**Strong steering and joint servo for rental robots**

**Who and why**
- We rent walking robots and robot arms to shows and training courses.
- Customers stall, drop and overload them. We need a standard-size, high-voltage digital servo that our own bench can repair.
- Volume: 4,000 a year.

**Performance at 7.4 V**
- 46 kg cm class: 4.69 N m at stall, for up to 1 s
- 2.5 N m for spells of up to 8 s; 1 N m held continuously
- 60° in 0.10 s, unloaded; 180° of travel
- At stall, a 20 mm horn also pushes sideways on the shaft with 235 N
- Free play at the horn: 1° at most
- Forcing the arm past its travel must not wreck anything inside

**Must fit**
- Tray opening 41 × 21 mm; M3 screws and washers on a 48 × 10 mm pattern
- Output axis on the long centre line, 10.15 mm from the middle of that pattern
- Horns with the 25-tooth, 5.9 mm servo spline, sockets up to 3.7 mm deep, M3 centre screw
- Height over everything: 46 mm at most
- Mass: 90 g at most

**Power and signal**
- Supply 6.0 to 8.4 V; 71 W at most when stalled at 7.4 V
- Pulses of 500 to 2500 µs for the full travel
- Three-way servo plug, 2.54 mm pitch, on at least 230 mm of lead

**Environment and service**
- Dust, wet grass and splashes. No formal protection class is needed.
- Gears can be changed with hand tools and without soldering.

**Cost**
- Unit cost: €65 at most
- Tooling for the whole product: €20,000 at most

---

## What the numbers demand

The output must turn at 600°/s, which is 100 rpm, and stall at 4.69 N m. The tray leaves a body about 20.5 mm wide, so a motor of 17 mm leaves a wall of about 1.7 mm on each side.

I take a brushless motor, 17 × 16 mm, with 0.70 ohm and 2.04 mN m/A. Lead and bridge add about 0.073 ohm.

- Stall current: 7.4 / 0.773 = 9.6 A, or 71 W
- Motor torque: 9.57 × 2.04 = 19.5 mN m
- Free speed at 1 A: (7.4 − 0.77) × 4680 = 31,000 rpm

Speed allows a ratio of at most 31,000 / 100 = 310. Torque, at a train efficiency of 0.80, needs at least 4.69 / (0.0195 × 0.80) = 301. The window is narrow, and the gears have to land in it.

## Folding 300 to 1 into a tray opening

| Choice | Option | Result |
|---|---|---|
| Gear train | **Four spur stages, folded over two fixed pins** | Fits; 302:1 |
| | Three spur stages | Even with 3.7:1 at the output, the others need 9:1 each: 82 teeth × 0.3 = 24.6 mm, wider than the body |
| | Four stages in a straight row | Axes span 11.2 + 3 × 8.75 = 37.5 mm; with the end wheel and motor radii, about 55 mm |
| Case | **Milled aluminium** | No case tools; carries heat and pin loads |
| | Die-cast aluminium | Three tools would strain the €20,000 limit, and the bores still need machining |
| | Moulded nylon | Poor heat path; the centre pin presses on its seat with about 205 MPa |
| Motor | **Brushless** | No brushes to wear or burn in stalls |
| | Brushed | Simpler board, but a wearing part in every rented joint |
| Angle sensor | **Potentiometer** | Cheap, and knows its angle at power-up |
| | Magnetic encoder | No wear, but costs more |

The motor stands at the end away from the output, directly under the end pin. Power goes from the motor to gear 1 on the centre pin, back to gear 2 on the end pin, then to gear 3 on the centre pin, and to the output.

| Stage | Teeth | Module |
|---|---|---|
| Motor to gear 1 | 9 : 50 | 0.3 |
| Gear 1 to gear 2 | 10 : 48 | 0.3 |
| Gear 2 to gear 3 | 9 : 34 | 0.4 |
| Gear 3 to output | 11 : 33 | 0.5 |

The product is 302.2. Stall torque is then 0.0195 × 302.2 × 0.80 = 4.71 N m, and 60° takes 60 / (31,000 × 6 / 302.2) = 0.097 s. The efficiency depends on molybdenum disulphide grease.

Both figures flatter the motor. A winding 20 K warmer has 8 % more resistance, which leaves about 4.4 N m. Spinning up the 4.3 g rotor adds about 6 ms, so 60° from rest takes about 0.103 s. The motor must get a lower resistance, with the software holding 9.6 A, and a lighter rotor; how much has to be worked out.

## A bell over a tower

Gear 2 needs a pin above the motor shaft, but the motor pinion is in the way below it. So gear 2 is a bell with a bore of 8.6 mm. It covers a 7.8 mm tower that rises from the deck and holds the end pin. The motor pinion turns inside the tower's foot.

The tower is cut back at 7.65 mm from the centre pin. Gear 1, 7.52 mm in radius, can therefore drop past it and lift off again.

Each of the three pinions on the pins has a toothed stub, pressed into a matching hole in its wheel. The tips are 0.015 mm tight; the flanks carry the torque.

## The last mesh and the output shaft

At stall the last mesh carries 4.69 / 0.0084 = 558 N tangentially, or about 605 N along the line of action. Its pinion and wheel overlap by 3.4 mm.

The shaft is weakest at the spline's run-out groove, 5.2 mm outside with the M3 thread inside. Torsion there is 16 × 4690 × 5.2 / (π × (5.2⁴ − 3⁴)) = 191 MPa, before any notch effect.

Two 6 × 10 × 2.5 mm ball bearings carry the shaft, 6.7 mm apart. A 6 mm bore just passes over the 5.9 mm spline. The lower bearing hides in the output wheel; the upper one sits in the cover and overhangs gear 3. Their static rating is about 220 N. The mesh alone puts 605 × 5.15 / 6.7 = 465 N on the lower one at stall, and the horn force can raise that to 684 N. Even at 2.5 N m it sees 248 N. This is the main weakness of the layout. Both must become rolling bearings rated above these loads and the stop's, within the 46 mm of height.

The centre pin carries about 800 N. I estimate its bending at 1,750 MPa at stall, so it is a hardened needle roller, and it is to be tested. The third and last meshes are also above handbook limits at stall, with an estimated 3,270 and 2,800 MPa on the flanks. Both must be made wider; how much has to be worked out, with the pin's longer span.

## Stopping before the sensor does

A 2 mm pin on the output wheel runs in an arc in the top cover. It stops at 105° each side of neutral, between the 90° of travel and the potentiometer's 110°. At stall torque it takes 4.69 / 0.00625 = 750 N, or 239 MPa in shear. The bearings have to pass this on to the case. Pin and horn push 4.5 and 12.95 mm above the lower one, so with a 20 mm horn the upper one can get (750 × 4.5 + 235 × 12.95) / 6.7 = 958 N, against its 220 N. The pin also bends, with about 1,190 MPa, and presses on the mouth of its 1.8 mm deep hole with about 1,700 MPa, so it needs a deeper seat. A customer can force the arm harder than stall torque; the buyer must name the highest.

A moulded coupling joins the gear to the potentiometer blade. Its ribs are 0.04 mm tight, so the sensor adds no backlash.

## Heat, current and water

The board lies under the motor and is soldered to its pins. A silicone pad takes the transistors' heat into the bottom cover. Six grooves, 0.4 mm deep at 3 mm pitch, add 0.8 / 3 = 27 % of surface to the band that they cover.

Lead and plug are good for 3 A, so 9.6 A is for seconds only. The controller measures current and motor heat. Its software has to cut back to 2.2 A after 2 s of stall or 10 s at 5 A. If that fails, the lead can overheat and start a fire, so each servo needs a slow fuse in the robot's supply, ahead of the plug. It must carry 9.6 A for 2 s and 5 A for 10 s, yet open before the lead overheats if a stall or a load of 5 A lasts. A 10 A fuse would not open at 9.6 A, so the rating must be lower; it has to be found by test.

Rings seal both case joints, the shaft and the eight corner screws. A grommet closes the lead's slot.

## Pieces and processes at 4,000 a year

| Piece | Material | Process and what it asks |
|---|---|---|
| Middle case, two covers | Aluminium 6061-T6, black anodised | Milled from two sides; inside corners keep a cutter radius |
| Output gear | 16MnCr5 | Turned, hobbed, hardened; a groove for the spline cutter's run-out |
| Bell, third wheel, pinions | 16MnCr5 | Turned, broached, hobbed, hardened; one of each pressed pair is left soft at the joint |
| First wheel | 42CrMo4 | Turned, broached, hobbed |
| Sensor coupling | Acetal | Injection moulded; straight pull |
| Grommet | Silicone | Moulded, with a slide for the lead's passage |
| Board | FR4 | Etched and reflowed; power parts on the lid side |
| Thermal pad | Silicone | Die cut |

Bought: motor, potentiometer, bearings, pins, screws, seals, connectors and lead.

## Assembly and the repair bench

1. Press both pins into the empty middle case.
2. Fit motor and potentiometer from below, and screw them fast.
3. Drop in gear 1 and gear 2. Push the output gear onto the sensor's blade, with the potentiometer backed up from below. Then fit gear 3 and slide on the upper bearing.
4. Close the top cover with four screws.
5. Solder the lead to the board through the grommet, plug in the potentiometer outside the case, insert the board and solder the motor pins.
6. Close the keyed bottom cover.

To change gears 1 to 3 or the output gear, only the horn and the four top corner screws come off. Gear 1 lies under the output gear, so either change means pushing the output gear back onto the sensor's blade. The board then covers the potentiometer, and its one screw alone has to take that push of about 5 N. On its own, a new board or motor pinion does need soldering, since the pinion is bonded to the motor and the motor is soldered to the board. Sockets would add resistance, and stall torque has only 0.02 N m to spare even cold. So the bench must stock motor, pinion, board and lead as one spare, soldered beforehand in an empty case. With both covers and gears 2 and 3 off, two screws free the old one. Lowered 15 mm, its socket is √(20.4² + 9.8²) = 23 mm from the potentiometer, whose 30 mm wires let it be unplugged there.

## Check against the brief

| Target | Verdict |
|---|---|
| Tray opening | Body met, 40.5 × 20.5 mm; the soft grommet stands out 4.7 mm and must be tipped through: to be tested |
| Hole pattern, output axis | Met, 48 × 10 and 10.15 mm |
| Horns | Met; 3.8 mm of spline, M3 thread |
| Height | 41.2 mm as drawn; whether the new bearings and wider meshes fit into the 4.8 mm left is to be checked |
| 90 g | 71 g nominal; a sum of the pieces gives about 78 g. To be checked again with the new bearings, motor and wider meshes |
| 4.69 N m for 1 s | Torque missed once warm, about 4.4 N m; cold to be tested, 4.71 N m calculated; missed on bearing rating, 465 N against 220 N even without the horn's force. The last two meshes are above their limits, and the pin is heavily loaded too |
| 235 N on the shaft at stall | Missed on bearing rating: 684 N against 220 N |
| 2.5 N m for 8 s | Missed on bearing rating: 248 N, or 365 N with the horn's force in proportion, against 220 N |
| 1 N m continuous | To be tested; about 1.1 N m estimated |
| 0.10 s for 60° | Missed from rest, about 0.103 s; at full speed to be tested, 0.097 s calculated |
| 180° of travel from 500 to 2500 µs | Travel met; the pulse response needs the controller's software: to be tested |
| 1° of play | To be tested; about 0.8° estimated |
| Forced past travel | Missed on bearing rating: up to 958 N on the upper one at stall torque, against 220 N. The stop pin's seat is overloaded too, and the highest forcing torque is to be asked of the buyer. The rest is to be tested; stops at 105° |
| 6.0 to 8.4 V, 71 W | To be tested; 71 W calculated at 7.4 V, with no margin, and above that the software must hold 9.6 A |
| Plug and lead | Met, three-way, 265 mm |
| Dust and splashes | To be tested |
| Gear change without soldering | Met for gears 2 and 3; to be tested for gear 1 and the output gear, because of the push on the potentiometer; to be tested for the motor pinion, which changes only as one with motor, board and lead |
| €65 and €20,000 | Not costed; pieces, work and tools must be priced before release. The milled case saves tooling but adds to the unit cost; potentiometer and bought pins and bearings serve it |

The model that follows doesn't yet have the new bearings and motor, the wider meshes or the stop pin's deeper seat. Don't release it until all are in and the robots' supply has the fuses.

design.py (build123d, millimetres) builds the pieces and their assembly, and ends with product, the parts list, where each made piece names the folder of its shop programs. Its other words: bodies: what moves as one, the first standing still; joins: how the copies of a body hold; joints: a tree, each at 0 in the pose drawn; couples: gears, screws, belts and cables; cables: drawn only; order: each copy with the way it comes from, and how far; show: about six seconds of the product at work; stands: false if it is held, hung or bolted down; mounted: what a wall, door or bench holds; yearly: how many are made in a year; spec: the ratings, loads, sizes and flows of such a product; drives: what moves each axis; tools: tool points with their payload. Part 1 of 2:

FILE: design.py
"""Standard-size brushless high-voltage servo, 46 kg cm, in a milled aluminium case.

The motor stands under the end pin. It drives gear 1 on the centre pin, the bell (gear 2) on the end pin, gear 3 on
the centre pin, and the output gear: 302 to 1. A potentiometer under the output gear gives the board the angle.
Heights named _Z are from the floor, which the heads of the bottom screws stand on.
"""

import math
from collections import namedtuple

from build123d import *


# ---- Case
CASE_L, CASE_W, CASE_H, CASE_R = 40.5, 20.5, 36, 2.2
BOTTOM_Z = 0.4
TOP_Z = BOTTOM_Z + CASE_H
LOWER_JOINT_Z, UPPER_JOINT_Z = 3.1, 29.5
COVER_CHAMFER = 0.7
LEAD_IN = 0.3
SCREW_X, SCREW_Y = 17.6, 7.6
CORNERS = [(i * SCREW_X, j * SCREW_Y) for i in (1, -1) for j in (1, -1)]
SIDE_SCREWS = [(3.1, 8), (3.1, -8)]  # they end blind in the top cover and hold nothing
RELIEF_R = 2
TOP_RELIEF_Z, BOTTOM_RELIEF_Z = 34.3, 2
M2, M2_CORE, M2_CLEAR = 2, 1.6, 2.2
M16, M16_CORE, M16_CLEAR, M16_HEAD_ROOM = 1.6, 1.25, 1.8, 3.4
CORNER_THREAD, CORNER_DRILL = 6.4, 7.2
CORNER_SINK_D, SINK_ANGLE = 2.4, 60
SIDE_THREAD, SIDE_DRILL = 3.6, 4.25
CUTTER_R = 1.65  # inside corners

# ---- Cover joints: a lip in a seat, with a ring seal in a rebate of the rim
LIP_L, LIP_W, LIP_R, LIP_PLAY, LIP_CHAMFER = 38.7, 18.7, 1.6, 0.05, 0.15
TOP_LIP_H, BOTTOM_LIP_H, LEDGE_GAP = 1.4, 1.3, 0.1
UPPER_LEDGE_Z = UPPER_JOINT_Z - TOP_LIP_H - LEDGE_GAP
LOWER_LEDGE_Z = LOWER_JOINT_Z + BOTTOM_LIP_H + LEDGE_GAP
SEAL_CORD, SEAL_GAP, SEAL_REBATE_H = 0.5, 0.4, 0.7  # 20 % squeeze
SEAL_MOUTH = 0.55  # wider than the cord: a slope of SINK_ANGLE / 2 leads the seal into its rebate and the lip into its seat
KEY_X, KEY_L, KEY_H = 4, 4, 0.6  # on the bottom cover's lip, so that it shuts only with the pad under the transistors
SCREW_SEAL_SEAT_D = 3.2  # for an O-ring 2 x 0.5 under each corner screw

# ---- Ears: the standard servo mount, 48 x 10
EAR_Z, EAR_T, EAR_L, EAR_W, EAR_R = 25.4, 2.3, 54.4, 18.5, 2
EAR_BLEND_R, EAR_TOP_ROOT_R, EAR_UNDER_ROOT_R = 6, 0.381, 0.254  # the roots clear an M3 washer, and the edge of a tray's opening of 41 x 21
MOUNT_L, MOUNT_W, MOUNT_D, MOUNT_SLOT = 48, 10, 4.5, 2.6

# ---- Cooling grooves round both ends
GROOVES, GROOVE_Z, GROOVE_PITCH, GROOVE_W, GROOVE_DEPTH = 6, 7.4, 3, 1.5, 0.4
GROOVE_LONG_X, GROOVE_SHORT_X, GROOVE_RUNOUT_R = 4.75, 14.35, 5

# ---- Axes, on the long centre line
OUTPUT_X = 10.15
CENTRE_X = OUTPUT_X - 11.2
MOTOR_X = CENTRE_X - 8.75
TRAVEL = 180  # 500 to 2500 microseconds
OUTPUT_ANGLE = 25  # from neutral, where the stop pin points to the lead end

# ---- Gears: 20 degree involute teeth
Gear = namedtuple("Gear", "module teeth shift tip")  # the pinions are shifted clear of undercut, and their tips turned down to a land of 0.4 module
PRESSURE_ANGLE, BACKLASH = 20, 0.015
MOTOR_PINION, FIRST_WHEEL = Gear(0.3, 9, 0.47, 3.48), Gear(0.3, 50, -0.79, 15.04)
FIRST_PINION, BELL_WHEEL = Gear(0.3, 10, 0.42, 3.78), Gear(0.3, 48, -0.25, 14.8)
SECOND_PINION, THIRD_WHEEL = Gear(0.4, 9, 0.48, 4.66), Gear(0.4, 34, -0.08, 14.3)
THIRD_PINION, OUTPUT_WHEEL = Gear(0.5, 11, 0.45, 6.86), Gear(0.5, 33, -0.025, 17.45)
PIN_D, END_PIN_L, END_PIN_TOP_Z = 1.5, 6.8, 34.9
CENTRE_PIN_L, CENTRE_PIN_TOP_Z = 11.8, 35.3  # it takes 800 N at a stall, so it reaches further into the cover than the end pin: 205 MPa on its seat
GEAR_PINS = [(CENTRE_X, CENTRE_PIN_TOP_Z, CENTRE_PIN_L), (MOTOR_X, END_PIN_TOP_Z, END_PIN_L)]
PINION_BORE, PIN_PRESS, PIN_LEAD_IN = 1.53, 0.01, 0.15  # the gears run greased on the pins, which are pressed into the deck
# Each pinion's stub is tight in its wheel's toothed hole over the ground tips alone. The flanks, size for size, carry the torque,
# and of each pair either the stub or the hub is left soft
STUB_PRESS, STUB_LEAD_IN, HUB_SINK_ANGLE = 0.015, 0.2, 140
FIRST_PINION_Z, FIRST_PINION_L, FIRST_STUB_D = 25.75, 2.3, 3.2
FIRST_WHEEL_Z, FIRST_WHEEL_T = 25.8, 0.8
BELL_Z, BELL_WHEEL_T, BELL_H, BELL_D, BELL_ROOT_R = 26.85, 1, 4.65, 9.8, 0.4
BELL_BORE, BELL_WEB = 8.6, 1.4  # the web alone keeps the bell square on its pinion
SECOND_PINION_Z, SECOND_STUB_D = 30.05, 3.9
THIRD_PINION_Z, THIRD_STUB_D = 28.1, 6.2
THIRD_WHEEL_T, THIRD_RECESS_D, THIRD_RECESS_H = 1.6, 6.3, 0.3
GEAR_TOP_Z = 33.4
MOTOR_PINION_Z, MOTOR_PINION_L = 24.9, 2

# ---- Output gear and its two MR106 bearings
BEARING_BORE, BEARING_D, BEARING_W, BEARING_RING, BEARING_PLAY = 6, 10, 2.5, 0.45, 0.02
RING_PRESS, RING_SLIP = 0.006, 0.008  # the lower bearing is pressed into the gear on the bench; the upper one slides on by hand
JOURNAL_D, RECESS_D = BEARING_BORE - RING_SLIP, BEARING_D - RING_PRESS
OUTPUT_Z, OUTPUT_WHEEL_T, NECK_D, NECK_ROOT_R, UPPER_BEARING_Z = 27, 4.5, 7, 0.3, 33.7
SPLINE_TEETH, SPLINE_D, SPLINE_ROOT_D, SPLINE_V = 25, 5.9, 5.3, 90  # the standard 25T servo spline, for horns with sockets to 3.7 deep
SPLINE_Z, SPLINE_TOP_Z = 37.4, 41.2
RUN_OUT_D, RUN_OUT_W = 5.2, 0.5  # the spline's cutter runs out into this groove, inside the collar and above the seal
HORN_SCREW, HORN_CORE, HORN_THREAD, HORN_DRILL = 3, 2.5, 5.5, 6.6  # M3
RING_RELIEF_D, RING_RELIEF_H = 8.4, 0.3
STOP_PIN_D, STOP_PIN_L, STOP_PIN_R, STOP_PIN_DEPTH = 2, 4, 6.25, 1.8
STOP_PIN_PRESS = 0.012  # the thin wall between this hole and the tooth roots is left soft; the cover's ceiling keeps the pin in
STOP_ANGLE = 105  # to each side of neutral, between the travel's 90 and the potentiometer's 110
COUPLING_L, COUPLING_W, COUPLING_H, COUPLING_PRESS = 5.2, 3.4, 2, 0.08  # tight by its round ends in the gear's pocket
COUPLING_WAIST, BLADE_ROOM, RIB_W, RIB_PRESS = 3.2, 0.1, 1.2, 0.04  # its free walls spring two ribs onto the blade: no backlash, and 5 N to push on

# ---- Gear chamber and deck
CHAMBER_L, CHAMBER_W, CHAMBER_BOSS_R, WHEEL_ROOM_R = 37, 16.8, 2, 8.87
DECK_Z, DECK_UNDER_Z = 25.2, 22.3
THRUST_D, THRUST_Z = 3.7, 25.7
TOWER_D, TOWER_Z, TOWER_BORE, TOWER_BORE_Z = 7.8, 30, 3.8, 27.3
SCALLOP_R = 7.65  # gear 1 drops down its pin past the tower, and lifts off again
SHOULDER_D, SHOULDER_FLAT_R = 6.9, 8.1

# ---- Inside of the top cover
OVAL_X, OVAL_R = -18.6, 7.4
SIDE_BOSS_R, SHOULDER_Z = 1.5, 31.8
PIN_BOSS_D, PIN_BOSS_Z, PIN_PLAY, PIN_END_GAP = 4, 33.5, 0.02, 0.1
THIRD_ROOM_R, NECK_ROOM_R, CEILING_Z = 7.5, 5.4, 33.95
VAULT_L, VAULT_W, VAULT_Z = 21.7, 15.2, 34.9
SEAT_Z = UPPER_BEARING_Z + BEARING_W + 0.1  # end float
SHAFT_SEAL_CORD, GLAND_D, GLAND_Z, GLAND_LEAD_IN = 0.6, 7, 36.95, 0.15  # the ring is squeezed 16 % between the gland and the round journal
COLLAR_D, COLLAR_H, SHAFT_HOLE_D = 14.2, 0.9, 6.2

# ---- Motor
MOTOR_D, MOTOR_L, MOTOR_PLAY, MOTOR_PILOT_D, MOTOR_PILOT_H = 17, 16, 0.1, 6, 1
MOTOR_SHAFT_D, MOTOR_FLAT, MAGNET_D, MAGNET_L = 1, 0.1, 8, 11
BOND_GAP = 0.025  # for retaining compound round the shaft; its flat carries the torque
MOTOR_BOLT_R, MOTOR_THREAD, MOTOR_SCREW_Z = 6, 3, 23.9
MOTOR_SCREWS = [(MOTOR_X, MOTOR_BOLT_R), (MOTOR_X, -MOTOR_BOLT_R)]
PHASE_PINS = [(-6.1, k * 2.3) for k in (-1, 0, 1)]
HALL_PINS = [(6, k * 1.27) for k in (-2, -1, 0, 1, 2)]
PHASE_PIN_D, HALL_PIN_D, MOTOR_PIN_L = 0.8, 0.45, 2.8
MOTOR_OHMS = 0.7  # between two phases; it is wound for what lead and bridge leave of the supply

# ---- Potentiometer
POT_D, POT_H, POT_PILOT_D, POT_PILOT_H, POT_EAR_X, POT_EAR_T = 11, 4.5, 5, 1.5, -7.2, 1.6
POT_SHAFT_D, POT_BLADE_T, POT_SHAFT_HOLE, POT_PLAY = 3, 1.4, 3.4, 0.06
POT_LUGS, POT_LUG_L = [(k * 2.2, -4.4) for k in (-1, 0, 1)], 2
POT_ROOM_X, POT_ROOM_W, POT_ROOM_R = 0.5, 15.4, 6.4

# ---- Board, and the room round it
BAY_L, BAY_W, BAY_BOSS_R, LID_BOSS_R, LID_FLOOR_Z = 37.4, 17.2, 1.8, 2.6, 1.7
BOARD_Z, BOARD_T, BOARD_X0, BOARD_X1, BOARD_W, BOARD_R0, BOARD_R1 = 5.2, 1, -18.1, 14.3, 16.6, 6.9, 1.5
LID_REST_Z = BOARD_Z - BOARD_T - LEDGE_GAP  # the lid's bosses are stepped, and reach under the board's corners
REST_X, COPPER_GAP = 8.5, 0.5  # beyond REST_X the board's bare edges lie on the case; elsewhere its copper stands clear
LEAD_PADS = [(10.6, k * 2.2) for k in (1, 0, -1)]  # ground, supply, signal
POWER_HOLE, SIGNAL_HOLE, SOCKET_HOLE = 1.2, 0.7, 0.5
PAD_X, PAD_L, PAD_W, PAD_T, PAD_R = -10.6, 5, 16, 2, 1

# ---- The potentiometer's connector, Molex PicoBlade, on the board's inner face
SOCKET_X, SOCKET_Y, SOCKET_PITCH, SOCKET_PIN_D, SOCKET_PIN_L = 10.6, 5.4, 1.25, 0.32, 2.3
SOCKET_L, SOCKET_W, SOCKET_H, SOCKET_WALL, SOCKET_FLOOR, MATED_H = 5.5, 3.2, 4.2, 0.5, 1.7, 5.7
SENSOR_PADS = [(SOCKET_X + k * SOCKET_PITCH, SOCKET_Y) for k in (-1, 0, 1)]
SLACK_LOW_Z, SLACK_HIGH_Z = 7.6, 17  # its wires are 30 long and fold into an S, so that it is plugged outside the case

# ---- Grommet, lead and plug
LEAD_Z, CORE_D, LEAD_WEB, SENSOR_WIRE_D = 4.9, 1.4, 0.6, 0.8
FLANGE_W, FLANGE_H, FLANGE_T, FLANGE_DROP, FLANGE_EDGE_R = 7, 5, 1.2, 0.3, 0.3
NOSE_L, NOSE_ROOT, NOSE_TIP = 3.5, (5.9, 3.6), (5.2, 2.4)
GROMMET_SLOT_W, GROMMET_SLOT_Z, GROMMET_SILL_Z, GROMMET_SQUEEZE = 5.4, 6.3, 3.7, 0.25  # the neck's wall is squeezed 17 % onto the lead
INNER_FLANGE_H, INNER_FLANGE_T, FLANGE_ROOM_W, FLANGE_ROOM_Z = 4, 1, 10.4, 7.2
COIL_CENTRE, COIL_R, COIL_START, COIL_TURN, TAIL_L = (60, 11), 10, 125, 1215, 12  # 265 of lead
PLUG_L, PLUG_W, PLUG_T, PLUG_PITCH = 14, 7.9, 2.7, 2.54  # JR servo socket

UP = (Align.CENTER, Align.CENTER, Align.MIN)
DOWN = (Align.CENTER, Align.CENTER, Align.MAX)


def level(z):
    return Plane.XY.offset(z)


def sharp_corners(sketch):
    """The vertices at which an outline kinks."""
    found = []
    for vertex in sketch.vertices():
        ways = [e.tangent_at(end) for e in sketch.edges() for end in (0, 1) if (e @ end - Vector(vertex)).length < 1e-5]
        if abs(ways[0].dot(ways[1])) < 0.999:
            found.append(vertex)
    return found


def rims(part, z, *diameters):
    """The round edges of these diameters at a height."""
    return [e for e in part.edges().filter_by(GeomType.CIRCLE)
            if abs(e.arc_center.Z - z) < 1e-4 and any(abs(2 * e.radius - d) < 1e-4 for d in diameters)]


# ================================================================ Teeth
def polar(r, degrees):
    return r * math.cos(math.radians(degrees)), r * math.sin(math.radians(degrees))


def root_d(gear):
    return gear.module * (gear.teeth - 2.5 + 2 * gear.shift)


def teeth_outline(gear, cut_to=None):
    """Involute teeth with round roots, the first on +X. cut_to: the diameter that their tips are turned down to."""
    alpha = math.radians(PRESSURE_ANGLE)
    base = gear.module * gear.teeth / 2 * math.cos(alpha)
    root, tip = root_d(gear) / 2, (cut_to or gear.tip) / 2
    foot = root + 0.25 * gear.module
    thickness = gear.module * (math.pi / 2 + 2 * gear.shift * math.tan(alpha)) - BACKLASH

    def flank(r, middle, side):
        roll = math.acos(min(base / r, 1))
        half = thickness / (gear.module * gear.teeth) + math.tan(alpha) - alpha - math.tan(roll) + roll
        return polar(r, middle + side * math.degrees(half))

    pitch, arcs = 360 / gear.teeth, []
    for middle in (k * pitch for k in range(gear.teeth)):
        arcs += [[flank(r, middle, -1) for r in (foot, (foot + tip) / 2, tip)],
                 [flank(tip, middle, -1), polar(tip, middle), flank(tip, middle, 1)],
                 [flank(r, middle, 1) for r in (tip, (foot + tip) / 2, foot)],
                 [flank(foot, middle, 1), polar(root, middle + pitch / 2), flank(foot, middle + pitch, -1)]]
    with BuildSketch() as outline:
        make_face([Edge.make_three_point_arc(*points) for points in arcs])
    return outline.sketch


def spline_corner(k):
    """The foot of a V groove at each even k; at each odd k, the point where the flanks of two grooves would meet."""
    step, half_v = 180 / SPLINE_TEETH, SPLINE_V / 2
    rise = math.sin(math.radians(half_v)) / math.sin(math.radians(half_v - step))
    return polar(SPLINE_ROOT_D / 2 * (rise if k % 2 else 1), k * step)


def spline_outline():
    with BuildSketch() as outline:
        Polygon(*[spline_corner(k) for k in range(2 * SPLINE_TEETH)], align=None)
        Circle(SPLINE_D / 2, mode=Mode.INTERSECT)
    return outline.sketch


def stub_hole(pinion, stub_d):
    """The toothed hole of a wheel, a press fit on its pinion's stub."""
    return teeth_outline(pinion, stub_d - STUB_PRESS)


def hub_sink(stub_d):
    """Radius and depth of the shallow cone that leads a stub into its hole."""
    r = (stub_d + STUB_LEAD_IN) / 2
    return r, r / math.tan(math.radians(HUB_SINK_ANGLE / 2))


def meshing(gear, mate, mate_angle, side):
    """The angle at which a gear meshes with a mate that lies on its +X (side 0) or -X (side 180) side."""
    return (side - (mate_angle + 180 / mate.teeth - 180 - side) * mate.teeth / gear.teeth) % (360 / gear.teeth)


# ================================================================ Outlines of the case
def case_outline(grow=0):
    with BuildSketch() as outline:
        RectangleRounded(CASE_L + 2 * grow, CASE_W + 2 * grow, CASE_R + grow)
    return outline.sketch


def lip_outline(grow=0):
    with BuildSketch() as outline:
        RectangleRounded(LIP_L + 2 * grow, LIP_W + 2 * grow, LIP_R + grow)
    return outline.sketch


def ear_outline():
    with BuildSketch() as outline:
        add(case_outline())
        RectangleRounded(EAR_L, EAR_W, EAR_R)
        fillet(sharp_corners(outline), EAR_BLEND_R)
    return outline.sketch


def mount_slots():
    with BuildSketch() as slots:
        with GridLocations(MOUNT_L, MOUNT_W, 2, 2):
            Circle(MOUNT_D / 2)
        with GridLocations(MOUNT_L + MOUNT_D, MOUNT_W, 2, 2):
            Rectangle(MOUNT_D, MOUNT_SLOT)
    return slots.sketch


def groove_ends():
    """Where the run-out arcs of the groove round the +X end have their centres: on the -Y side, and on the +Y side."""
    run_out = math.sqrt(GROOVE_RUNOUT_R**2 - (GROOVE_RUNOUT_R - GROOVE_DEPTH) ** 2)
    y = CASE_W / 2 - GROOVE_DEPTH + GROOVE_RUNOUT_R
    return (GROOVE_LONG_X + run_out, -y), (GROOVE_SHORT_X + run_out, y)


def groove_outline():
    with BuildSketch() as groove:
        (x0, y0), (x1, y1) = groove_ends()
        Polygon((x0, y0), (CASE_L, y0), (CASE_L, y1), (x1, y1), (x1, 0), (x0, 0), align=None)
        add(case_outline(-GROOVE_DEPTH), mode=Mode.SUBTRACT)
        with Locations(*groove_ends()):
            Circle(GROOVE_RUNOUT_R)
    with BuildSketch() as both:
        with PolarLocations(0, 2):
            add(groove.sketch)
    return both.sketch


def bossed_room(length, width, boss_r):
    """A pocket that leaves a boss at each corner screw."""
    with BuildSketch() as room:
        Rectangle(length, width)
        with Locations(*CORNERS):
            Circle(boss_r, mode=Mode.SUBTRACT)
        fillet(sharp_corners(room), CUTTER_R)
    return room.sketch


def copper_relief():
    with BuildSketch() as relief:
        add(bossed_room(BAY_L, BAY_W, BAY_BOSS_R))
        split(bisect_by=Plane.YZ.offset(REST_X), keep=Keep.BOTTOM)
        fillet(relief.vertices().group_by(Axis.X)[-1], CUTTER_R)
    return relief.sketch


def key_room():
    with BuildSketch() as room:
        with Locations((KEY_X, LIP_W / 2 + LIP_PLAY)):
            RectangleRounded(KEY_L + 2 * CUTTER_R, 3 * CUTTER_R, CUTTER_R, align=(Align.CENTER, Align.MAX))
    return room.sketch


def key_outline():
    with BuildSketch() as key:
        with Locations((KEY_X, LIP_W / 2)):
            Rectangle(KEY_L, (LIP_W - BAY_W) / 2, align=(Align.CENTER, Align.MAX))
    return key.sketch


def chamber_outline():
    with BuildSketch() as chamber:
        add(bossed_room(CHAMBER_L, CHAMBER_W, CHAMBER_BOSS_R))
        with Locations((OUTPUT_X, 0)):
            Rectangle(CASE_L, CASE_W, align=(Align.MIN, Align.CENTER), mode=Mode.SUBTRACT)
            Circle(WHEEL_ROOM_R)
    return chamber.sketch


def scalloped(x, d, scallop_r):
    """A round boss on the deck, cut back on the side of gear 1."""
    with BuildSketch() as boss:
        with Locations((x, 0)):
            Circle(d / 2)
        with Locations((CENTRE_X, 0)):
            Circle(scallop_r, mode=Mode.SUBTRACT)
    return boss.sketch


def end_room(x, width, radius):
    """A pocket from x to the inside of the lead-end wall."""
    with BuildSketch() as room:
        with Locations(((x + BAY_L / 2) / 2, 0)):
            RectangleRounded(BAY_L / 2 - x, width, radius)
    return room.sketch


def plateau_outline(side_screws=()):
    """A cover's outer face, with a relief for each screw head."""
    with BuildSketch() as plateau:
        Rectangle(CASE_L, CASE_W)
        with GridLocations(2 * SCREW_X + 4 * RELIEF_R, 2 * SCREW_Y + 4 * RELIEF_R, 2, 2):
            RectangleRounded(6 * RELIEF_R, 6 * RELIEF_R, RELIEF_R, mode=Mode.SUBTRACT)
        for x, y in side_screws:
            with Locations((x, y + math.copysign(RELIEF_R, y))):
                SlotCenterToCenter(2 * RELIEF_R, 2 * RELIEF_R, rotation=90, mode=Mode.SUBTRACT)
    return plateau.sketch


def oval_outline(to_x=OUTPUT_X):
    with BuildSketch() as oval:
        with Locations((OVAL_X, 0)):
            Rectangle(to_x - OVAL_X, CHAMBER_W, align=(Align.MIN, Align.CENTER))
        fillet(oval.vertices().group_by(Axis.X)[0], OVAL_R)
    return oval.sketch


def cover_pockets():
    """The top cover's pocket from the lip inward: each outline with the height that it reaches."""
    with BuildSketch() as mouth:
        add(oval_outline())
        with Locations((OUTPUT_X, 0)):
            Circle(WHEEL_ROOM_R)
    with BuildSketch() as wheel_room:
        add(mouth.sketch)
        with Locations(*SIDE_SCREWS):
            Circle(SIDE_BOSS_R, mode=Mode.SUBTRACT)
        fillet([v for v in sharp_corners(wheel_room) if v.X < OUTPUT_X - BEARING_D / 2], CUTTER_R)
    slot_angle = STOP_ANGLE - math.degrees((CUTTER_R - STOP_PIN_D / 2) / STOP_PIN_R)
    with BuildSketch() as stop_room:  # the ends of the arc are the stops
        with BuildLine() as pin_way:
            CenterArc((OUTPUT_X, 0), STOP_PIN_R, -slot_angle, 2 * slot_angle)
        SlotArc(pin_way.wire(), 2 * CUTTER_R)
        with Locations((OUTPUT_X, 0)):
            Circle(NECK_ROOM_R)
        with Locations((CENTRE_X, 0)):
            Circle(THIRD_ROOM_R)
    with BuildSketch() as gear_room:
        add(oval_outline(SIDE_SCREWS[0][0] - SIDE_BOSS_R))
        fillet(gear_room.vertices().group_by(Axis.X)[-1], 2 * CUTTER_R)
        add(stop_room.sketch)
    with BuildSketch() as vault:
        with Locations((MOTOR_X + (VAULT_L - VAULT_W) / 2, 0)):
            SlotOverall(VAULT_L, VAULT_W)
    with BuildSketch() as pin_bosses:
        with Locations((MOTOR_X, 0), (CENTRE_X, 0)):
            Circle(PIN_BOSS_D / 2)
    return [(mouth.sketch, UPPER_JOINT_Z), (wheel_room.sketch, SHOULDER_Z), (gear_room.sketch, PIN_BOSS_Z),
            (stop_room.sketch - pin_bosses.sketch, CEILING_Z), (vault.sketch - pin_bosses.sketch, VAULT_Z)]


def board_outline():
    with BuildSketch() as outline:
        with Locations((BOARD_X0, 0)):
            Rectangle(BOARD_X1 - BOARD_X0, BOARD_W, align=(Align.MIN, Align.CENTER))
        fillet(outline.vertices().group_by(Axis.X)[0], BOARD_R0)
        fillet(outline.vertices().group_by(Axis.X)[-1], BOARD_R1)
    return outline.sketch


# ================================================================ Case
def make_middle_case():
    with BuildPart() as case:
        # Body and ears, with a fillet at each ear's root
        extrude(level(LOWER_JOINT_Z) * case_outline(), amount=UPPER_JOINT_Z - LOWER_JOINT_Z)
        with Locations((0, 0, EAR_Z)):
            Box(2 * CASE_L, 2 * CASE_W, EAR_T, align=UP)
        for side, radius in ((0, EAR_UNDER_ROOT_R), (-1, EAR_TOP_ROOT_R)):
            fillet(case.faces().filter_by(lambda f: f.inner_wires()).sort_by(Axis.Z)[side].inner_wires()[0].edges(), radius)
        extrude(ear_outline(), amount=TOP_Z, mode=Mode.INTERSECT)
        extrude(mount_slots(), amount=TOP_Z, mode=Mode.SUBTRACT)
        for k in range(GROOVES):
            extrude(level(GROOVE_Z + k * GROOVE_PITCH) * groove_outline(), amount=GROOVE_W, mode=Mode.SUBTRACT)

        # Seats for both covers' lips and seals
        slope_h = (SEAL_MOUTH - LIP_PLAY) / math.tan(math.radians(SINK_ANGLE / 2))
        for joint, ledge, inward in ((UPPER_JOINT_Z, UPPER_LEDGE_Z, -1), (LOWER_JOINT_Z, LOWER_LEDGE_Z, 1)):
            loft([level(joint) * lip_outline(SEAL_MOUTH), level(joint + inward * slope_h) * lip_outline(LIP_PLAY)], ruled=True, mode=Mode.SUBTRACT)
            extrude(level(joint) * lip_outline(LIP_PLAY), amount=ledge - joint, mode=Mode.SUBTRACT)
            extrude(level(joint) * lip_outline(SEAL_GAP), amount=inward * SEAL_REBATE_H, mode=Mode.SUBTRACT)
        extrude(level(LOWER_LEDGE_Z) * key_room(), amount=KEY_H, mode=Mode.SUBTRACT)

        # Gear chamber: the end pin's tower, the centre pin's thrust face, the lower bearing's boss
        extrude(level(DECK_Z) * chamber_outline(), amount=TOP_Z, mode=Mode.SUBTRACT)
        extrude(level(DECK_Z) * scalloped(MOTOR_X, TOWER_D, SCALLOP_R), amount=TOWER_Z - DECK_Z)
        extrude(level(DECK_Z) * scalloped(OUTPUT_X, SHOULDER_D, SHOULDER_FLAT_R), amount=OUTPUT_Z - DECK_Z)
        with Locations((CENTRE_X, 0, DECK_Z)):
            Cylinder(THRUST_D / 2, THRUST_Z - DECK_Z, align=UP)
        with Locations((OUTPUT_X, 0, OUTPUT_Z)):
            Cylinder((BEARING_BORE - BEARING_PLAY) / 2, BEARING_W, align=UP)
        chamfer(rims(case, OUTPUT_Z + BEARING_W, BEARING_BORE - BEARING_PLAY), LEAD_IN)
        for x, top, length in GEAR_PINS:
            with Locations((x, 0, top)):
                Cylinder((PIN_D - PIN_PRESS) / 2, length, align=DOWN, mode=Mode.SUBTRACT)
        chamfer(rims(case, THRUST_Z, PIN_D - PIN_PRESS) + rims(case, TOWER_Z, PIN_D - PIN_PRESS), PIN_LEAD_IN)

        # From below: the board's bay, the rooms of potentiometer and grommet, the motor's pocket
        extrude(bossed_room(BAY_L, BAY_W, BAY_BOSS_R), amount=BOARD_Z, mode=Mode.SUBTRACT)
        extrude(copper_relief(), amount=BOARD_Z + COPPER_GAP, dir=(0, 0, 1), mode=Mode.SUBTRACT)
        extrude(end_room(POT_ROOM_X, POT_ROOM_W, POT_ROOM_R), amount=DECK_UNDER_Z, mode=Mode.SUBTRACT)
        extrude(end_room(OUTPUT_X, FLANGE_ROOM_W, CUTTER_R), amount=FLANGE_ROOM_Z, mode=Mode.SUBTRACT)
        with Locations((CASE_L / 2, 0)):
            Box(GROMMET_SLOT_W, GROMMET_SLOT_W, GROMMET_SLOT_Z, align=UP, mode=Mode.SUBTRACT)
        with Locations((MOTOR_X, 0)):
            Cylinder((MOTOR_D + MOTOR_PLAY) / 2, DECK_UNDER_Z, align=UP, mode=Mode.SUBTRACT)
            Cylinder((MOTOR_PILOT_D + BEARING_PLAY) / 2, DECK_UNDER_Z + MOTOR_PILOT_H + LEAD_IN, align=UP, mode=Mode.SUBTRACT)
            Cylinder(TOWER_BORE / 2, TOWER_BORE_Z, align=UP, mode=Mode.SUBTRACT)
        with Locations((OUTPUT_X, 0)):
            Cylinder((POT_PILOT_D + POT_PLAY) / 2, DECK_UNDER_Z + POT_PILOT_H + LEAD_IN, align=UP, mode=Mode.SUBTRACT)
            Cylinder(POT_SHAFT_HOLE / 2, TOP_Z, align=UP, mode=Mode.SUBTRACT)
        chamfer(rims(case, DECK_UNDER_Z, MOTOR_PILOT_D + BEARING_PLAY, POT_PILOT_D + POT_PLAY), LEAD_IN)

        # Screw holes
        with Locations(level(DECK_Z)):
            with Locations(*MOTOR_SCREWS):
                CounterBoreHole(M16_CLEAR / 2, M16_HEAD_ROOM / 2, DECK_Z - MOTOR_SCREW_Z, DECK_Z - DECK_UNDER_Z)
            with Locations((OUTPUT_X + POT_EAR_X, 0)):
                Cylinder(M16 / 2, DECK_Z - DECK_UNDER_Z, align=DOWN, mode=Mode.SUBTRACT)
        with Locations(level(UPPER_LEDGE_Z), Plane((0, 0, LOWER_LEDGE_Z), (1, 0, 0), (0, 0, -1))):
            with Locations(*CORNERS):
                Cone(0, CORNER_SINK_D / 2, CORNER_SINK_D / 2 / math.tan(math.radians(SINK_ANGLE / 2)), align=DOWN, mode=Mode.SUBTRACT)
                Cylinder(M2 / 2, CORNER_THREAD, align=DOWN, mode=Mode.SUBTRACT)
                Cylinder(M2_CORE / 2, CORNER_DRILL, align=DOWN, mode=Mode.SUBTRACT)
    return case.part


def make_top_cover():
    with BuildPart() as cover:
        extrude(level(TOP_RELIEF_Z) * plateau_outline(SIDE_SCREWS), amount=TOP_Z - TOP_RELIEF_Z)
        chamfer(cover.edges().group_by(Axis.Z)[-1], COVER_CHAMFER)
        extrude(level(UPPER_JOINT_Z) * case_outline(), amount=TOP_RELIEF_Z - UPPER_JOINT_Z)
        extrude(level(UPPER_JOINT_Z) * lip_outline(), amount=-TOP_LIP_H)
        chamfer(cover.edges().group_by(Axis.Z)[0], LIP_CHAMFER)
        with Locations((OUTPUT_X, 0, TOP_Z)):
            Cone(COLLAR_D / 2, COLLAR_D / 2 - COLLAR_H, COLLAR_H, align=UP)
        for outline, height in cover_pockets():
            extrude(outline, amount=height, dir=(0, 0, 1), mode=Mode.SUBTRACT)

        # Bearing seat, the shaft seal's gland and the pins' sockets
        with Locations((OUTPUT_X, 0)):
            Cylinder((BEARING_D + BEARING_PLAY) / 2, SEAT_Z, align=UP, mode=Mode.SUBTRACT)
            Cylinder(GLAND_D / 2, GLAND_Z, align=UP, mode=Mode.SUBTRACT)
            Hole(SHAFT_HOLE_D / 2)
        chamfer(rims(cover, SEAT_Z, GLAND_D), GLAND_LEAD_IN)
        for x, top, _ in GEAR_PINS:
            with Locations((x, 0)):
                Cylinder((PIN_D + PIN_PLAY) / 2, top + PIN_END_GAP, align=UP, mode=Mode.SUBTRACT)
        chamfer(rims(cover, PIN_BOSS_Z, PIN_D + PIN_PLAY), PIN_LEAD_IN)
        with Locations((OUTPUT_X, 0, CEILING_Z)):
            Cone(BEARING_D / 2 + LEAD_IN, BEARING_D / 2, LEAD_IN, align=UP, mode=Mode.SUBTRACT)

        with Locations(level(TOP_RELIEF_Z)):
            with Locations(*CORNERS):
                Hole(M2_CLEAR / 2)
                Cylinder(SCREW_SEAL_SEAT_D / 2, SEAL_GAP, align=DOWN, mode=Mode.SUBTRACT)
            with Locations(*SIDE_SCREWS):
                Cylinder(M2 / 2, SIDE_THREAD, align=DOWN, mode=Mode.SUBTRACT)
                Cylinder(M2_CORE / 2, SIDE_DRILL, align=DOWN, mode=Mode.SUBTRACT)
    return cover.part


def make_bottom_cover():
    with BuildPart() as cover:
        extrude(level(BOTTOM_Z) * plateau_outline(), amount=BOTTOM_RELIEF_Z - BOTTOM_Z)
        chamfer(cover.edges().group_by(Axis.Z)[0], COVER_CHAMFER)
        extrude(level(BOTTOM_RELIEF_Z) * case_outline(), amount=LOWER_JOINT_Z - BOTTOM_RELIEF_Z)
        extrude(level(LOWER_JOINT_Z) * lip_outline(), amount=BOTTOM_LIP_H)
        chamfer(cover.edges().group_by(Axis.Z)[-1], LIP_CHAMFER)
        extrude(level(LID_FLOOR_Z) * bossed_room(BAY_L, BAY_W, LID_BOSS_R), amount=BOARD_Z, mode=Mode.SUBTRACT)
        extrude(level(LID_REST_Z) * bossed_room(BAY_L, BAY_W, BAY_BOSS_R), amount=BOARD_T, mode=Mode.SUBTRACT)
        extrude(level(LOWER_JOINT_Z) * key_outline(), amount=BOTTOM_LIP_H + KEY_H)
        with Locations((CASE_L / 2, 0, GROMMET_SILL_Z)):  # the grommet's neck lies in this notch
            Box(GROMMET_SLOT_W, GROMMET_SLOT_W, BOTTOM_LIP_H, align=UP, mode=Mode.SUBTRACT)
        with Locations(*[(x, y, BOTTOM_RELIEF_Z) for x, y in CORNERS]):
            Hole(M2_CLEAR / 2)
            Cylinder(SCREW_SEAL_SEAT_D / 2, SEAL_GAP, align=UP, mode=Mode.SUBTRACT)
    return cover.part


# ================================================================ Gears
def make_output_gear():
    neck_top, spline_foot, top = (z - OUTPUT_Z for z in (UPPER_BEARING_Z, SPLINE_Z, SPLINE_TOP_Z))
    with BuildPart() as gear:
        extrude(teeth_outline(OUTPUT_WHEEL), amount=OUTPUT_WHEEL_T)
        Cylinder(NECK_D / 2, neck_top, align=UP)
        fillet(rims(gear, OUTPUT_WHEEL_T, NECK_D), NECK_ROOT_R)
        Cylinder(JOURNAL_D / 2, spline_foot - RUN_OUT_W, align=UP)
        Cylinder(RUN_OUT_D / 2, spline_foot, align=UP)
        extrude(level(spline_foot) * spline_outline(), amount=top - spline_foot)
        with BuildSketch(Plane.XZ):  # lead-in for the horn
            r = SPLINE_D / 2
            Polygon((r - LEAD_IN, top), (r + LEAD_IN, top - 2 * LEAD_IN), (r + LEAD_IN, top), align=None)
        revolve(axis=Axis.Z, mode=Mode.SUBTRACT)
        with Locations((0, 0, top)):
            CounterSinkHole(HORN_SCREW / 2, HORN_SCREW / 2 + 0.15, HORN_THREAD, 90)
            Cylinder(HORN_CORE / 2, HORN_DRILL, align=DOWN, mode=Mode.SUBTRACT)

        # Lower bearing's recess and the coupling's pocket
        Cylinder(RECESS_D / 2, BEARING_W, align=UP, mode=Mode.SUBTRACT)
        Cylinder(RING_RELIEF_D / 2, BEARING_W + RING_RELIEF_H, align=UP, mode=Mode.SUBTRACT)
        chamfer(rims(gear, 0, RECESS_D), LEAD_IN)
        with BuildSketch(level(BEARING_W + RING_RELIEF_H)):
            SlotOverall(COUPLING_L, COUPLING_W)
        extrude(amount=COUPLING_H, mode=Mode.SUBTRACT)
        with Locations((STOP_PIN_R, 0, OUTPUT_WHEEL_T)):
            Cylinder((STOP_PIN_D - STOP_PIN_PRESS) / 2, STOP_PIN_DEPTH, align=DOWN, mode=Mode.SUBTRACT)
    return gear.part


def pinion_with_stub(gear, stub_d, stub_l, length):
    """A pinion whose teeth are turned down at the end z = 0, where its wheel is pressed on."""
    with BuildPart() as pinion:
        extrude(teeth_outline(gear), amount=length)
        with BuildSketch(Plane.XZ):
            r = stub_d / 2
            Polygon((r - STUB_LEAD_IN, 0), (gear.tip, 0), (gear.tip, stub_l), (r, stub_l), (r, STUB_LEAD_IN), align=None)
        revolve(axis=Axis.Z, mode=Mode.SUBTRACT)
        Hole(PINION_BORE / 2)
    return pinion.part


FIRST_STUB = (FIRST_PINION, FIRST_STUB_D, FIRST_WHEEL_Z + FIRST_WHEEL_T - FIRST_PINION_Z, FIRST_PINION_L)
SECOND_STUB = (SECOND_PINION, SECOND_STUB_D, BELL_Z + BELL_H - SECOND_PINION_Z, GEAR_TOP_Z - SECOND_PINION_Z)
THIRD_STUB = (THIRD_PINION, THIRD_STUB_D, THIRD_WHEEL_T, GEAR_TOP_Z - THIRD_PINION_Z)


def make_first_pinion():
    return pinion_with_stub(*FIRST_STUB)


def make_second_pinion():
    return pinion_with_stub(*SECOND_STUB)


def make_third_pinion():
    return pinion_with_stub(*THIRD_STUB)


def make_first_wheel():
    with BuildPart() as wheel:
        extrude(teeth_outline(FIRST_WHEEL), amount=FIRST_WHEEL_T)
        extrude(stub_hole(FIRST_PINION, FIRST_STUB_D), amount=FIRST_WHEEL_T, mode=Mode.SUBTRACT)
        with Locations((0, 0, FIRST_WHEEL_T)):
            Cone(0, *hub_sink(FIRST_STUB_D), align=DOWN, mode=Mode.SUBTRACT)
    return wheel.part


def make_bell_wheel():
    with BuildPart() as bell:
        extrude(teeth_outline(BELL_WHEEL), amount=BELL_WHEEL_T)
        Cylinder(BELL_D / 2, BELL_H, align=UP)
        fillet(rims(bell, BELL_WHEEL_T, BELL_D), BELL_ROOT_R)
        chamfer(rims(bell, BELL_H, BELL_D), LEAD_IN)
        Cylinder(BELL_BORE / 2, BELL_H - BELL_WEB, align=UP, mode=Mode.SUBTRACT)
        extrude(stub_hole(SECOND_PINION, SECOND_STUB_D), amount=BELL_H, mode=Mode.SUBTRACT)
        with Locations((0, 0, BELL_H)):
            Cone(0, *hub_sink(SECOND_STUB_D), align=DOWN, mode=Mode.SUBTRACT)
    return bell.part


def make_third_wheel():
    with BuildPart() as wheel:
        extrude(teeth_outline(THIRD_WHEEL), amount=THIRD_WHEEL_T)
        extrude(stub_hole(THIRD_PINION, THIRD_STUB_D), amount=THIRD_WHEEL_T, mode=Mode.SUBTRACT)
        with Locations((0, 0, THIRD_WHEEL_T)):
            Hole(THIRD_RECESS_D / 2, THIRD_RECESS_H)
        with Locations(Rot(180, 0, 0)):
            Cone(0, *hub_sink(THIRD_STUB_D), align=DOWN, mode=Mode.SUBTRACT)
    return wheel.part


def flatted_shaft(grow=0):
    with BuildSketch() as shaft:
        Circle(MOTOR_SHAFT_D / 2 + grow)
        split(bisect_by=Plane.YZ.offset(MOTOR_SHAFT_D / 2 - MOTOR_FLAT + grow), keep=Keep.BOTTOM)
    return shaft.sketch


def make_motor_pinion():
    with BuildPart() as pinion:
        extrude(teeth_outline(MOTOR_PINION), amount=MOTOR_PINION_L)
        extrude(flatted_shaft(BOND_GAP), amount=MOTOR_PINION_L, mode=Mode.SUBTRACT)
    return pinion.part


# ================================================================ Small made pieces
def blade_slot():
    with BuildSketch() as slot:
        Circle((POT_SHAFT_D + BLADE_ROOM) / 2)
        Rectangle(COUPLING_L, POT_BLADE_T + BLADE_ROOM, mode=Mode.INTERSECT)
        with GridLocations(0, POT_BLADE_T - RIB_PRESS + RIB_W, 1, 2):
            Rectangle(RIB_W, RIB_W, mode=Mode.SUBTRACT)
    return slot.sketch


def make_sensor_coupling():
    with BuildPart() as coupling:
        with BuildSketch():
            SlotOverall(COUPLING_L + COUPLING_PRESS, COUPLING_W + COUPLING_PRESS)
            add(blade_slot(), mode=Mode.SUBTRACT)
        extrude(amount=COUPLING_H)
        chamfer(coupling.faces().sort_by(Axis.Z)[-1].outer_wire().edges(), LEAD_IN)
        Box(2 * COUPLING_L, COUPLING_WAIST, COUPLING_H, align=UP, mode=Mode.INTERSECT)
    return coupling.part


def lead_passage():
    """The section of the flat lead: three cores and the webs between them."""
    with BuildSketch(Plane.YZ) as passage:
        Rectangle(2 * CORE_D, LEAD_WEB)
        with GridLocations(CORE_D, 0, 3, 1):
            Circle(CORE_D / 2)
    return passage.sketch


def grommet_body():
    """Origin on the lead's centre line, in the outer face of the end wall."""
    wall = (CASE_L - BAY_L) / 2
    sill, roof, joint = (z - LEAD_Z for z in (GROMMET_SILL_Z, GROMMET_SLOT_Z + GROMMET_SQUEEZE, LOWER_JOINT_Z))
    neck_w = GROMMET_SLOT_W + GROMMET_SQUEEZE
    with BuildPart() as grommet:
        with BuildSketch(Plane.YZ.offset(FLANGE_T)):
            RectangleRounded(*NOSE_ROOT, 1)
        with BuildSketch(Plane.YZ.offset(FLANGE_T + NOSE_L)):
            RectangleRounded(*NOSE_TIP, 1)
        loft()
        with BuildSketch(Plane.YZ):
            with Locations((0, -FLANGE_DROP)):
                RectangleRounded(FLANGE_W, FLANGE_H, 0.5)
        extrude(amount=FLANGE_T)
        fillet(grommet.faces().filter_by(Plane.YZ).sort_by(Axis.X)[1].outer_wire().edges(), FLANGE_EDGE_R)
        with Locations((0, 0, sill)):
            Box(wall, neck_w, roof - sill, align=(Align.MAX, Align.CENTER, Align.MIN))
        with Locations((0, 0, joint)):  # this foot carries the rim on across the slot, outside the case seal
            Box((CASE_L - LIP_L) / 2 - SEAL_GAP, neck_w, sill - joint, align=(Align.MAX, Align.CENTER, Align.MIN))
        with BuildSketch(Plane.YZ.offset(-wall)):
            RectangleRounded(FLANGE_W, INNER_FLANGE_H, 0.5)
        extrude(amount=-INNER_FLANGE_T)
    return grommet.part


def make_grommet():
    with BuildPart() as grommet:
        add(grommet_body())
        extrude(lead_passage(), amount=2 * NOSE_L, both=True, mode=Mode.SUBTRACT)
    return grommet.part


def make_board():
    """Parts on the upper face. It goes in upside down, so its Y is the case's -Y."""
    with BuildPart() as board:
        extrude(board_outline(), amount=BOARD_T)
        for d, x0, places in ((POWER_HOLE, MOTOR_X, PHASE_PINS), (SIGNAL_HOLE, MOTOR_X, HALL_PINS), (POWER_HOLE, 0, LEAD_PADS), (SOCKET_HOLE, 0, SENSOR_PADS)):
            with Locations(*[(x0 + x, -y) for x, y in places]):
                Hole(d / 2)
    return board.part


def make_thermal_pad():
    with BuildPart() as pad:
        with BuildSketch():
            RectangleRounded(PAD_L, PAD_W, PAD_R)
        extrude(amount=PAD_T)
    return pad.part


# ================================================================ Bought pieces
def make_motor_stator():
    """Origin in the mounting face. Can, winding and Hall board are drawn as one solid."""
    with BuildPart() as stator:
        Cylinder(MOTOR_D / 2, MOTOR_L, align=DOWN)
        Cylinder(MOTOR_PILOT_D / 2, MOTOR_PILOT_H, align=UP)
        chamfer(rims(stator, 0, MOTOR_D) + rims(stator, -MOTOR_L, MOTOR_D), LEAD_IN)
        with Locations((0, 0, -MOTOR_L / 2)):
            Cylinder(MAGNET_D / 2 + 0.25, MAGNET_L + 0.2, mode=Mode.SUBTRACT)
        Hole(MOTOR_SHAFT_D / 2 + 0.02, MOTOR_L - 0.5)
        with PolarLocations(MOTOR_BOLT_R, 6, 30):
            Hole(M16 / 2, MOTOR_THREAD)
        for d, pins in ((PHASE_PIN_D, PHASE_PINS), (HALL_PIN_D, HALL_PINS)):
            with Locations(*[(x, y, -MOTOR_L) for x, y in pins]):
                Cylinder(d / 2, MOTOR_PIN_L, align=DOWN)
    return stator.part


def make_motor_rotor():
    seat = MOTOR_PINION_Z - DECK_UNDER_Z
    with BuildPart() as rotor:
        with Locations((0, 0, seat)):
            Cylinder(MOTOR_SHAFT_D / 2, seat + MOTOR_L - 0.7, align=DOWN)
        extrude(level(seat) * flatted_shaft(), amount=MOTOR_PINION_L)
        chamfer(rotor.edges().group_by(Axis.Z)[-1], 0.05)
        with Locations((0, 0, -MOTOR_L / 2)):
            Cylinder(MAGNET_D / 2, MAGNET_L)
    return rotor.part

def make_potentiometer_body():
    with BuildPart() as body:
        with BuildSketch():
            SlotCenterPoint((POT_EAR_X / 2, 0), (POT_EAR_X, 0), M16_HEAD_ROOM)
            with Locations((POT_EAR_X, 0)):
                Circle(M16_CLEAR / 2, mode=Mode.SUBTRACT)
        extrude(amount=-POT_EAR_T)
        Cylinder(POT_D / 2, POT_H, align=DOWN)
        Cylinder(POT_PILOT_D / 2, POT_PILOT_H, align=UP)
        with Locations((0, 0, -POT_H / 2)):
            Cylinder(POT_D / 2 - 1.4, 1.1, mode=Mode.SUBTRACT)
        Hole(POT_SHAFT_D / 2 + 0.02, POT_H / 2)
        with Locations(*[(x, y, -POT_H) for x, y in POT_LUGS]):
            Box(1, 0.3, POT_LUG_L, align=DOWN)
    return body.part


def make_potentiometer_shaft():
    blade = OUTPUT_Z + BEARING_W + RING_RELIEF_H - DECK_UNDER_Z - 0.2
    with BuildPart() as shaft:
        with Locations((0, 0, -POT_H / 2)):
            Cylinder(POT_D / 2 - 1.5, 1)
            Cylinder(POT_SHAFT_D / 2, POT_H / 2 + blade + COUPLING_H, align=UP)
        with Locations((0, 0, blade)):
            with GridLocations(0, POT_SHAFT_D + POT_BLADE_T, 1, 2):
                Box(POT_SHAFT_D, POT_SHAFT_D, COUPLING_H, align=UP, mode=Mode.SUBTRACT)
        chamfer(shaft.edges().group_by(Axis.Z)[-1], 0.2)
    return shaft.part


def make_bearing_outer_ring():
    with BuildPart() as ring:
        Cylinder(BEARING_D / 2, BEARING_W, align=UP)
        chamfer(ring.edges().filter_by(GeomType.CIRCLE), 0.1)
        Hole(BEARING_D / 2 - BEARING_RING)
    return ring.part


def make_bearing_inner_ring():
    """Cage and balls are drawn as one with it."""
    pitch_r, ball_d = (BEARING_BORE + BEARING_D) / 4, (BEARING_D - BEARING_BORE) / 2 - 2 * BEARING_RING
    with BuildPart() as ring:
        Cylinder(BEARING_BORE / 2 + BEARING_RING, BEARING_W, align=UP)
        with Locations((0, 0, BEARING_W / 2)):
            Cylinder(pitch_r + 0.3, 0.4)
            with PolarLocations(pitch_r - 0.03, 10):
                Sphere(ball_d / 2)
        Hole(BEARING_BORE / 2)
        chamfer(rims(ring, 0, BEARING_BORE) + rims(ring, BEARING_W, BEARING_BORE), 0.1)
    return ring.part


def pin(d, length):
    with BuildPart() as part:
        Cylinder(d / 2, length, align=UP)
        chamfer(part.edges().filter_by(GeomType.CIRCLE), d / 10)
    return part.part


def make_centre_pin():
    return pin(PIN_D, CENTRE_PIN_L)


def make_end_pin():
    return pin(PIN_D, END_PIN_L)


def make_stop_pin():
    return pin(STOP_PIN_D, STOP_PIN_L)


def cap_screw(d, length):
    """ISO 4762."""
    head_d = {M2: 3.8, M16: 3}[d]
    with BuildPart() as screw:
        Cylinder(head_d / 2, d, align=UP)
        chamfer(screw.edges().group_by(Axis.Z)[-1], d / 10)
        Cylinder(d / 2, length, align=DOWN)
        chamfer(screw.edges().group_by(Axis.Z)[0], d / 8)
        with BuildSketch(level(d)):
            RegularPolygon(0.75, 6, major_radius=False)
        extrude(amount=-0.55 * d, mode=Mode.SUBTRACT)
    return screw.part


def make_top_screw():
    return cap_screw(M2, 12)


def make_side_screw():
    return cap_screw(M2, 3)


def make_bottom_screw():
    return cap_screw(M2, 8)


def make_inner_screw():
    return cap_screw(M16, 4)


def o_ring(bore, cord):
    with BuildPart() as ring:
        Torus((bore + cord) / 2, cord / 2)
    return ring.part


def make_screw_seal():
    return o_ring(M2, SEAL_CORD)


def make_shaft_seal():
    return o_ring(BEARING_BORE, SHAFT_SEAL_CORD)


def make_case_seal():
    """An O-ring as it lies round a cover's lip."""
    with BuildPart() as seal:
        way = lip_outline(SEAL_GAP / 2).wire()
        with BuildSketch(Plane(way @ 0, z_dir=way % 0)):
            Circle(SEAL_CORD / 2)
        sweep(path=way)
    return seal.part


def make_plug():
    """The lead enters at x = 0. Two bevelled edges key it."""
    with BuildPart() as plug:
        Box(PLUG_L, PLUG_W - 0.3, PLUG_T - 0.2, align=(Align.MIN, Align.CENTER, Align.CENTER))
        chamfer(plug.edges().filter_by(Axis.X).group_by(Axis.Z)[0], 0.6)
        Box(5, PLUG_W, PLUG_T, align=(Align.MIN, Align.CENTER, Align.CENTER))
        with GridLocations(0, PLUG_PITCH, 1, 3):
            Box(6, 1.8, 1.8, mode=Mode.SUBTRACT)
            with Locations((PLUG_L, 0)):
                Box(10, 0.9, 0.9, mode=Mode.SUBTRACT)
            with Locations((PLUG_L - 4.5, 0, PLUG_T / 2)):
                Box(2, 1.7, 1.2, mode=Mode.SUBTRACT)
    return plug.part


def socket_mouth(play=0):
    """The rib on one side keys the plug."""
    with BuildSketch() as mouth:
        Rectangle(SOCKET_L - 2 * SOCKET_WALL - play, SOCKET_W - 2 * SOCKET_WALL - play)
        Rectangle(SOCKET_PITCH - play, SOCKET_W / 2, align=(Align.CENTER, Align.MAX))
    return mouth.sketch


def make_sensor_socket():
    """Origin on the board."""
    with BuildPart() as socket:
        Box(SOCKET_L, SOCKET_W, SOCKET_H, align=UP)
        extrude(level(SOCKET_FLOOR) * socket_mouth(), amount=SOCKET_H, mode=Mode.SUBTRACT)
        with Locations((0, 0, -SOCKET_PIN_L)):
            with GridLocations(SOCKET_PITCH, 0, 3, 1):
                Cylinder(SOCKET_PIN_D / 2, SOCKET_PIN_L + SOCKET_H - SOCKET_WALL, align=UP)
    return socket.part


def make_sensor_plug():
    """Origin in the socket's. Its three contacts grip the pins."""
    with BuildPart() as plug:
        extrude(level(SOCKET_FLOOR) * socket_mouth(0.1), amount=SOCKET_H - SOCKET_FLOOR)
        chamfer(plug.edges().group_by(Axis.Z)[0], 0.2)
        with Locations((0, 0, SOCKET_H)):
            Box(SOCKET_L, SOCKET_W, MATED_H - SOCKET_H, align=UP)
        with GridLocations(SOCKET_PITCH, 0, 3, 1):
            Cylinder(SOCKET_PIN_D / 2 - 0.01, SOCKET_H, align=UP, mode=Mode.SUBTRACT)
        with Locations((0, 0, MATED_H)):
            with GridLocations(SOCKET_PITCH, 0, 3, 1):
                Hole(SENSOR_WIRE_D / 2 + 0.05, 1)
    return plug.part


# ================================================================ The lead's way
def heading(degrees):
    return Vector(math.cos(math.radians(degrees)), math.sin(math.radians(degrees)), 0)


def on_coil(turned):
    """Point and direction on the coil of spare lead, which sinks to the floor by a core's thickness each turn."""
    z = CORE_D / 2 + (COIL_TURN - turned) / 360 * (CORE_D + 0.02)
    return Vector(*COIL_CENTRE, z) + heading(COIL_START - turned) * COIL_R, heading(COIL_START - turned - 90)


COIL_END, TAIL_WAY = on_coil(COIL_TURN)
PLUG_AT = Vector(COIL_END.X, COIL_END.Y, PLUG_T / 2) + TAIL_WAY * TAIL_L


def lead_core(k):
    """Core k (1 ground, 0 supply, -1 signal), from its pad through the grommet and the coil to the plug."""
    pad_x, pad_y = LEAD_PADS[1 - k]
    way = [(Vector(BAY_L / 2 - INNER_FLANGE_T, 0, LEAD_Z), heading(0)), (Vector(CASE_L / 2 + FLANGE_T + NOSE_L, 0, LEAD_Z), heading(0)),
           (Vector(32, 0.7, LEAD_Z), heading(18)), (Vector(37.2, 4.8, LEAD_Z), heading(52)), (Vector(42, 9.2, 5), heading(36)),
           *[on_coil(turned) for turned in range(0, COIL_TURN + 1, 45)]]
    points = [(Vector(pad_x, pad_y, BOARD_Z), Vector(0.8, 0, 0.6)), (Vector(pad_x + 2.8, (pad_y + k * CORE_D) / 2 + 0.2 * k, BOARD_Z + 0.9), Vector(1, -0.12 * k, 0))]
    points += [(p + Vector(-t.Y, t.X, 0) * k * CORE_D, t) for p, t in way]
    points.append((PLUG_AT + Vector(-TAIL_WAY.Y, TAIL_WAY.X, 0) * k * PLUG_PITCH + TAIL_WAY * 3, TAIL_WAY))
    return [["case", [round(v, 2) for v in p], [round(v, 3) for v in t]] for p, t in points]


def sensor_wire(k):
    """From a lug of the potentiometer down, up and down again into the plug."""
    (lug_x, y), (x, _) = POT_LUGS[k], SENSOR_PADS[k]
    r, down, up, across = (SOCKET_Y - y) / 4, [0, 0, -1], [0, 0, 1], [0, 1, 0]
    way = [((OUTPUT_X + lug_x, y, DECK_UNDER_Z - POT_H - POT_LUG_L), down), ((x, y, SLACK_LOW_Z + r), down), ((x, y + r, SLACK_LOW_Z), across),
           ((x, y + 2 * r, SLACK_LOW_Z + r), up), ((x, y + 2 * r, SLACK_HIGH_Z - r), up), ((x, y + 3 * r, SLACK_HIGH_Z), across),
           ((x, SOCKET_Y, SLACK_HIGH_Z - r), down), ((x, SOCKET_Y, BOARD_Z + MATED_H - 0.5), down)]
    return [["case", [round(v, 2) for v in p], t] for p, t in way]


# ================================================================ Assembly
THIRD_ANGLE = meshing(THIRD_PINION, OUTPUT_WHEEL, OUTPUT_ANGLE, 0)
SECOND_ANGLE = meshing(SECOND_PINION, THIRD_WHEEL, THIRD_ANGLE, 0)
FIRST_ANGLE = meshing(FIRST_PINION, BELL_WHEEL, SECOND_ANGLE, 180)
MOTOR_ANGLE = meshing(MOTOR_PINION, FIRST_WHEEL, FIRST_ANGLE, 0)


def place(x, y, z, angle=0, over=False):
    return Pos(x, y, z) * Rot(0, 0, angle) * Rot(180 * over, 0, 0)


if __name__ == "__main__":
    outer_ring, inner_ring, case_seal, screw_seal = make_bearing_outer_ring(), make_bearing_inner_ring(), make_case_seal(), make_screw_seal()
    top_screw, side_screw, bottom_screw, inner_screw = make_top_screw(), make_side_screw(), make_bottom_screw(), make_inner_screw()
    output = place(OUTPUT_X, 0, OUTPUT_Z, OUTPUT_ANGLE)
    assembly = Compound(children=[
        Location() * make_middle_case(),  # Middle case-1
        Location() * make_top_cover(),  # Top cover-1
        Location() * make_bottom_cover(),  # Bottom cover-1
        output * make_output_gear(),  # Output gear-1
        output * Pos(STOP_PIN_R, 0, OUTPUT_WHEEL_T - STOP_PIN_DEPTH) * make_stop_pin(),  # Stop pin-1
        output * Pos(0, 0, BEARING_W + RING_RELIEF_H) * make_sensor_coupling(),  # Sensor coupling-1
        *[place(OUTPUT_X, 0, z) * outer_ring for z in (OUTPUT_Z, UPPER_BEARING_Z)],  # Bearing outer ring
        *[place(OUTPUT_X, 0, z) * inner_ring for z in (OUTPUT_Z, UPPER_BEARING_Z)],  # Bearing inner ring
        place(CENTRE_X, 0, GEAR_TOP_Z - THIRD_WHEEL_T, THIRD_ANGLE) * make_third_wheel(),  # Third wheel-1
        place(CENTRE_X, 0, GEAR_TOP_Z, THIRD_ANGLE, over=True) * make_third_pinion(),  # Third pinion-1
        place(MOTOR_X, 0, BELL_Z, SECOND_ANGLE) * make_bell_wheel(),  # Bell wheel-1
        place(MOTOR_X, 0, SECOND_PINION_Z, SECOND_ANGLE) * make_second_pinion(),  # Second pinion-1
        place(CENTRE_X, 0, FIRST_WHEEL_Z, FIRST_ANGLE) * make_first_wheel(),  # First wheel-1
        place(CENTRE_X, 0, FIRST_PINION_Z, FIRST_ANGLE) * make_first_pinion(),  # First pinion-1
        place(MOTOR_X, 0, MOTOR_PINION_Z, MOTOR_ANGLE) * make_motor_pinion(),  # Motor pinion-1
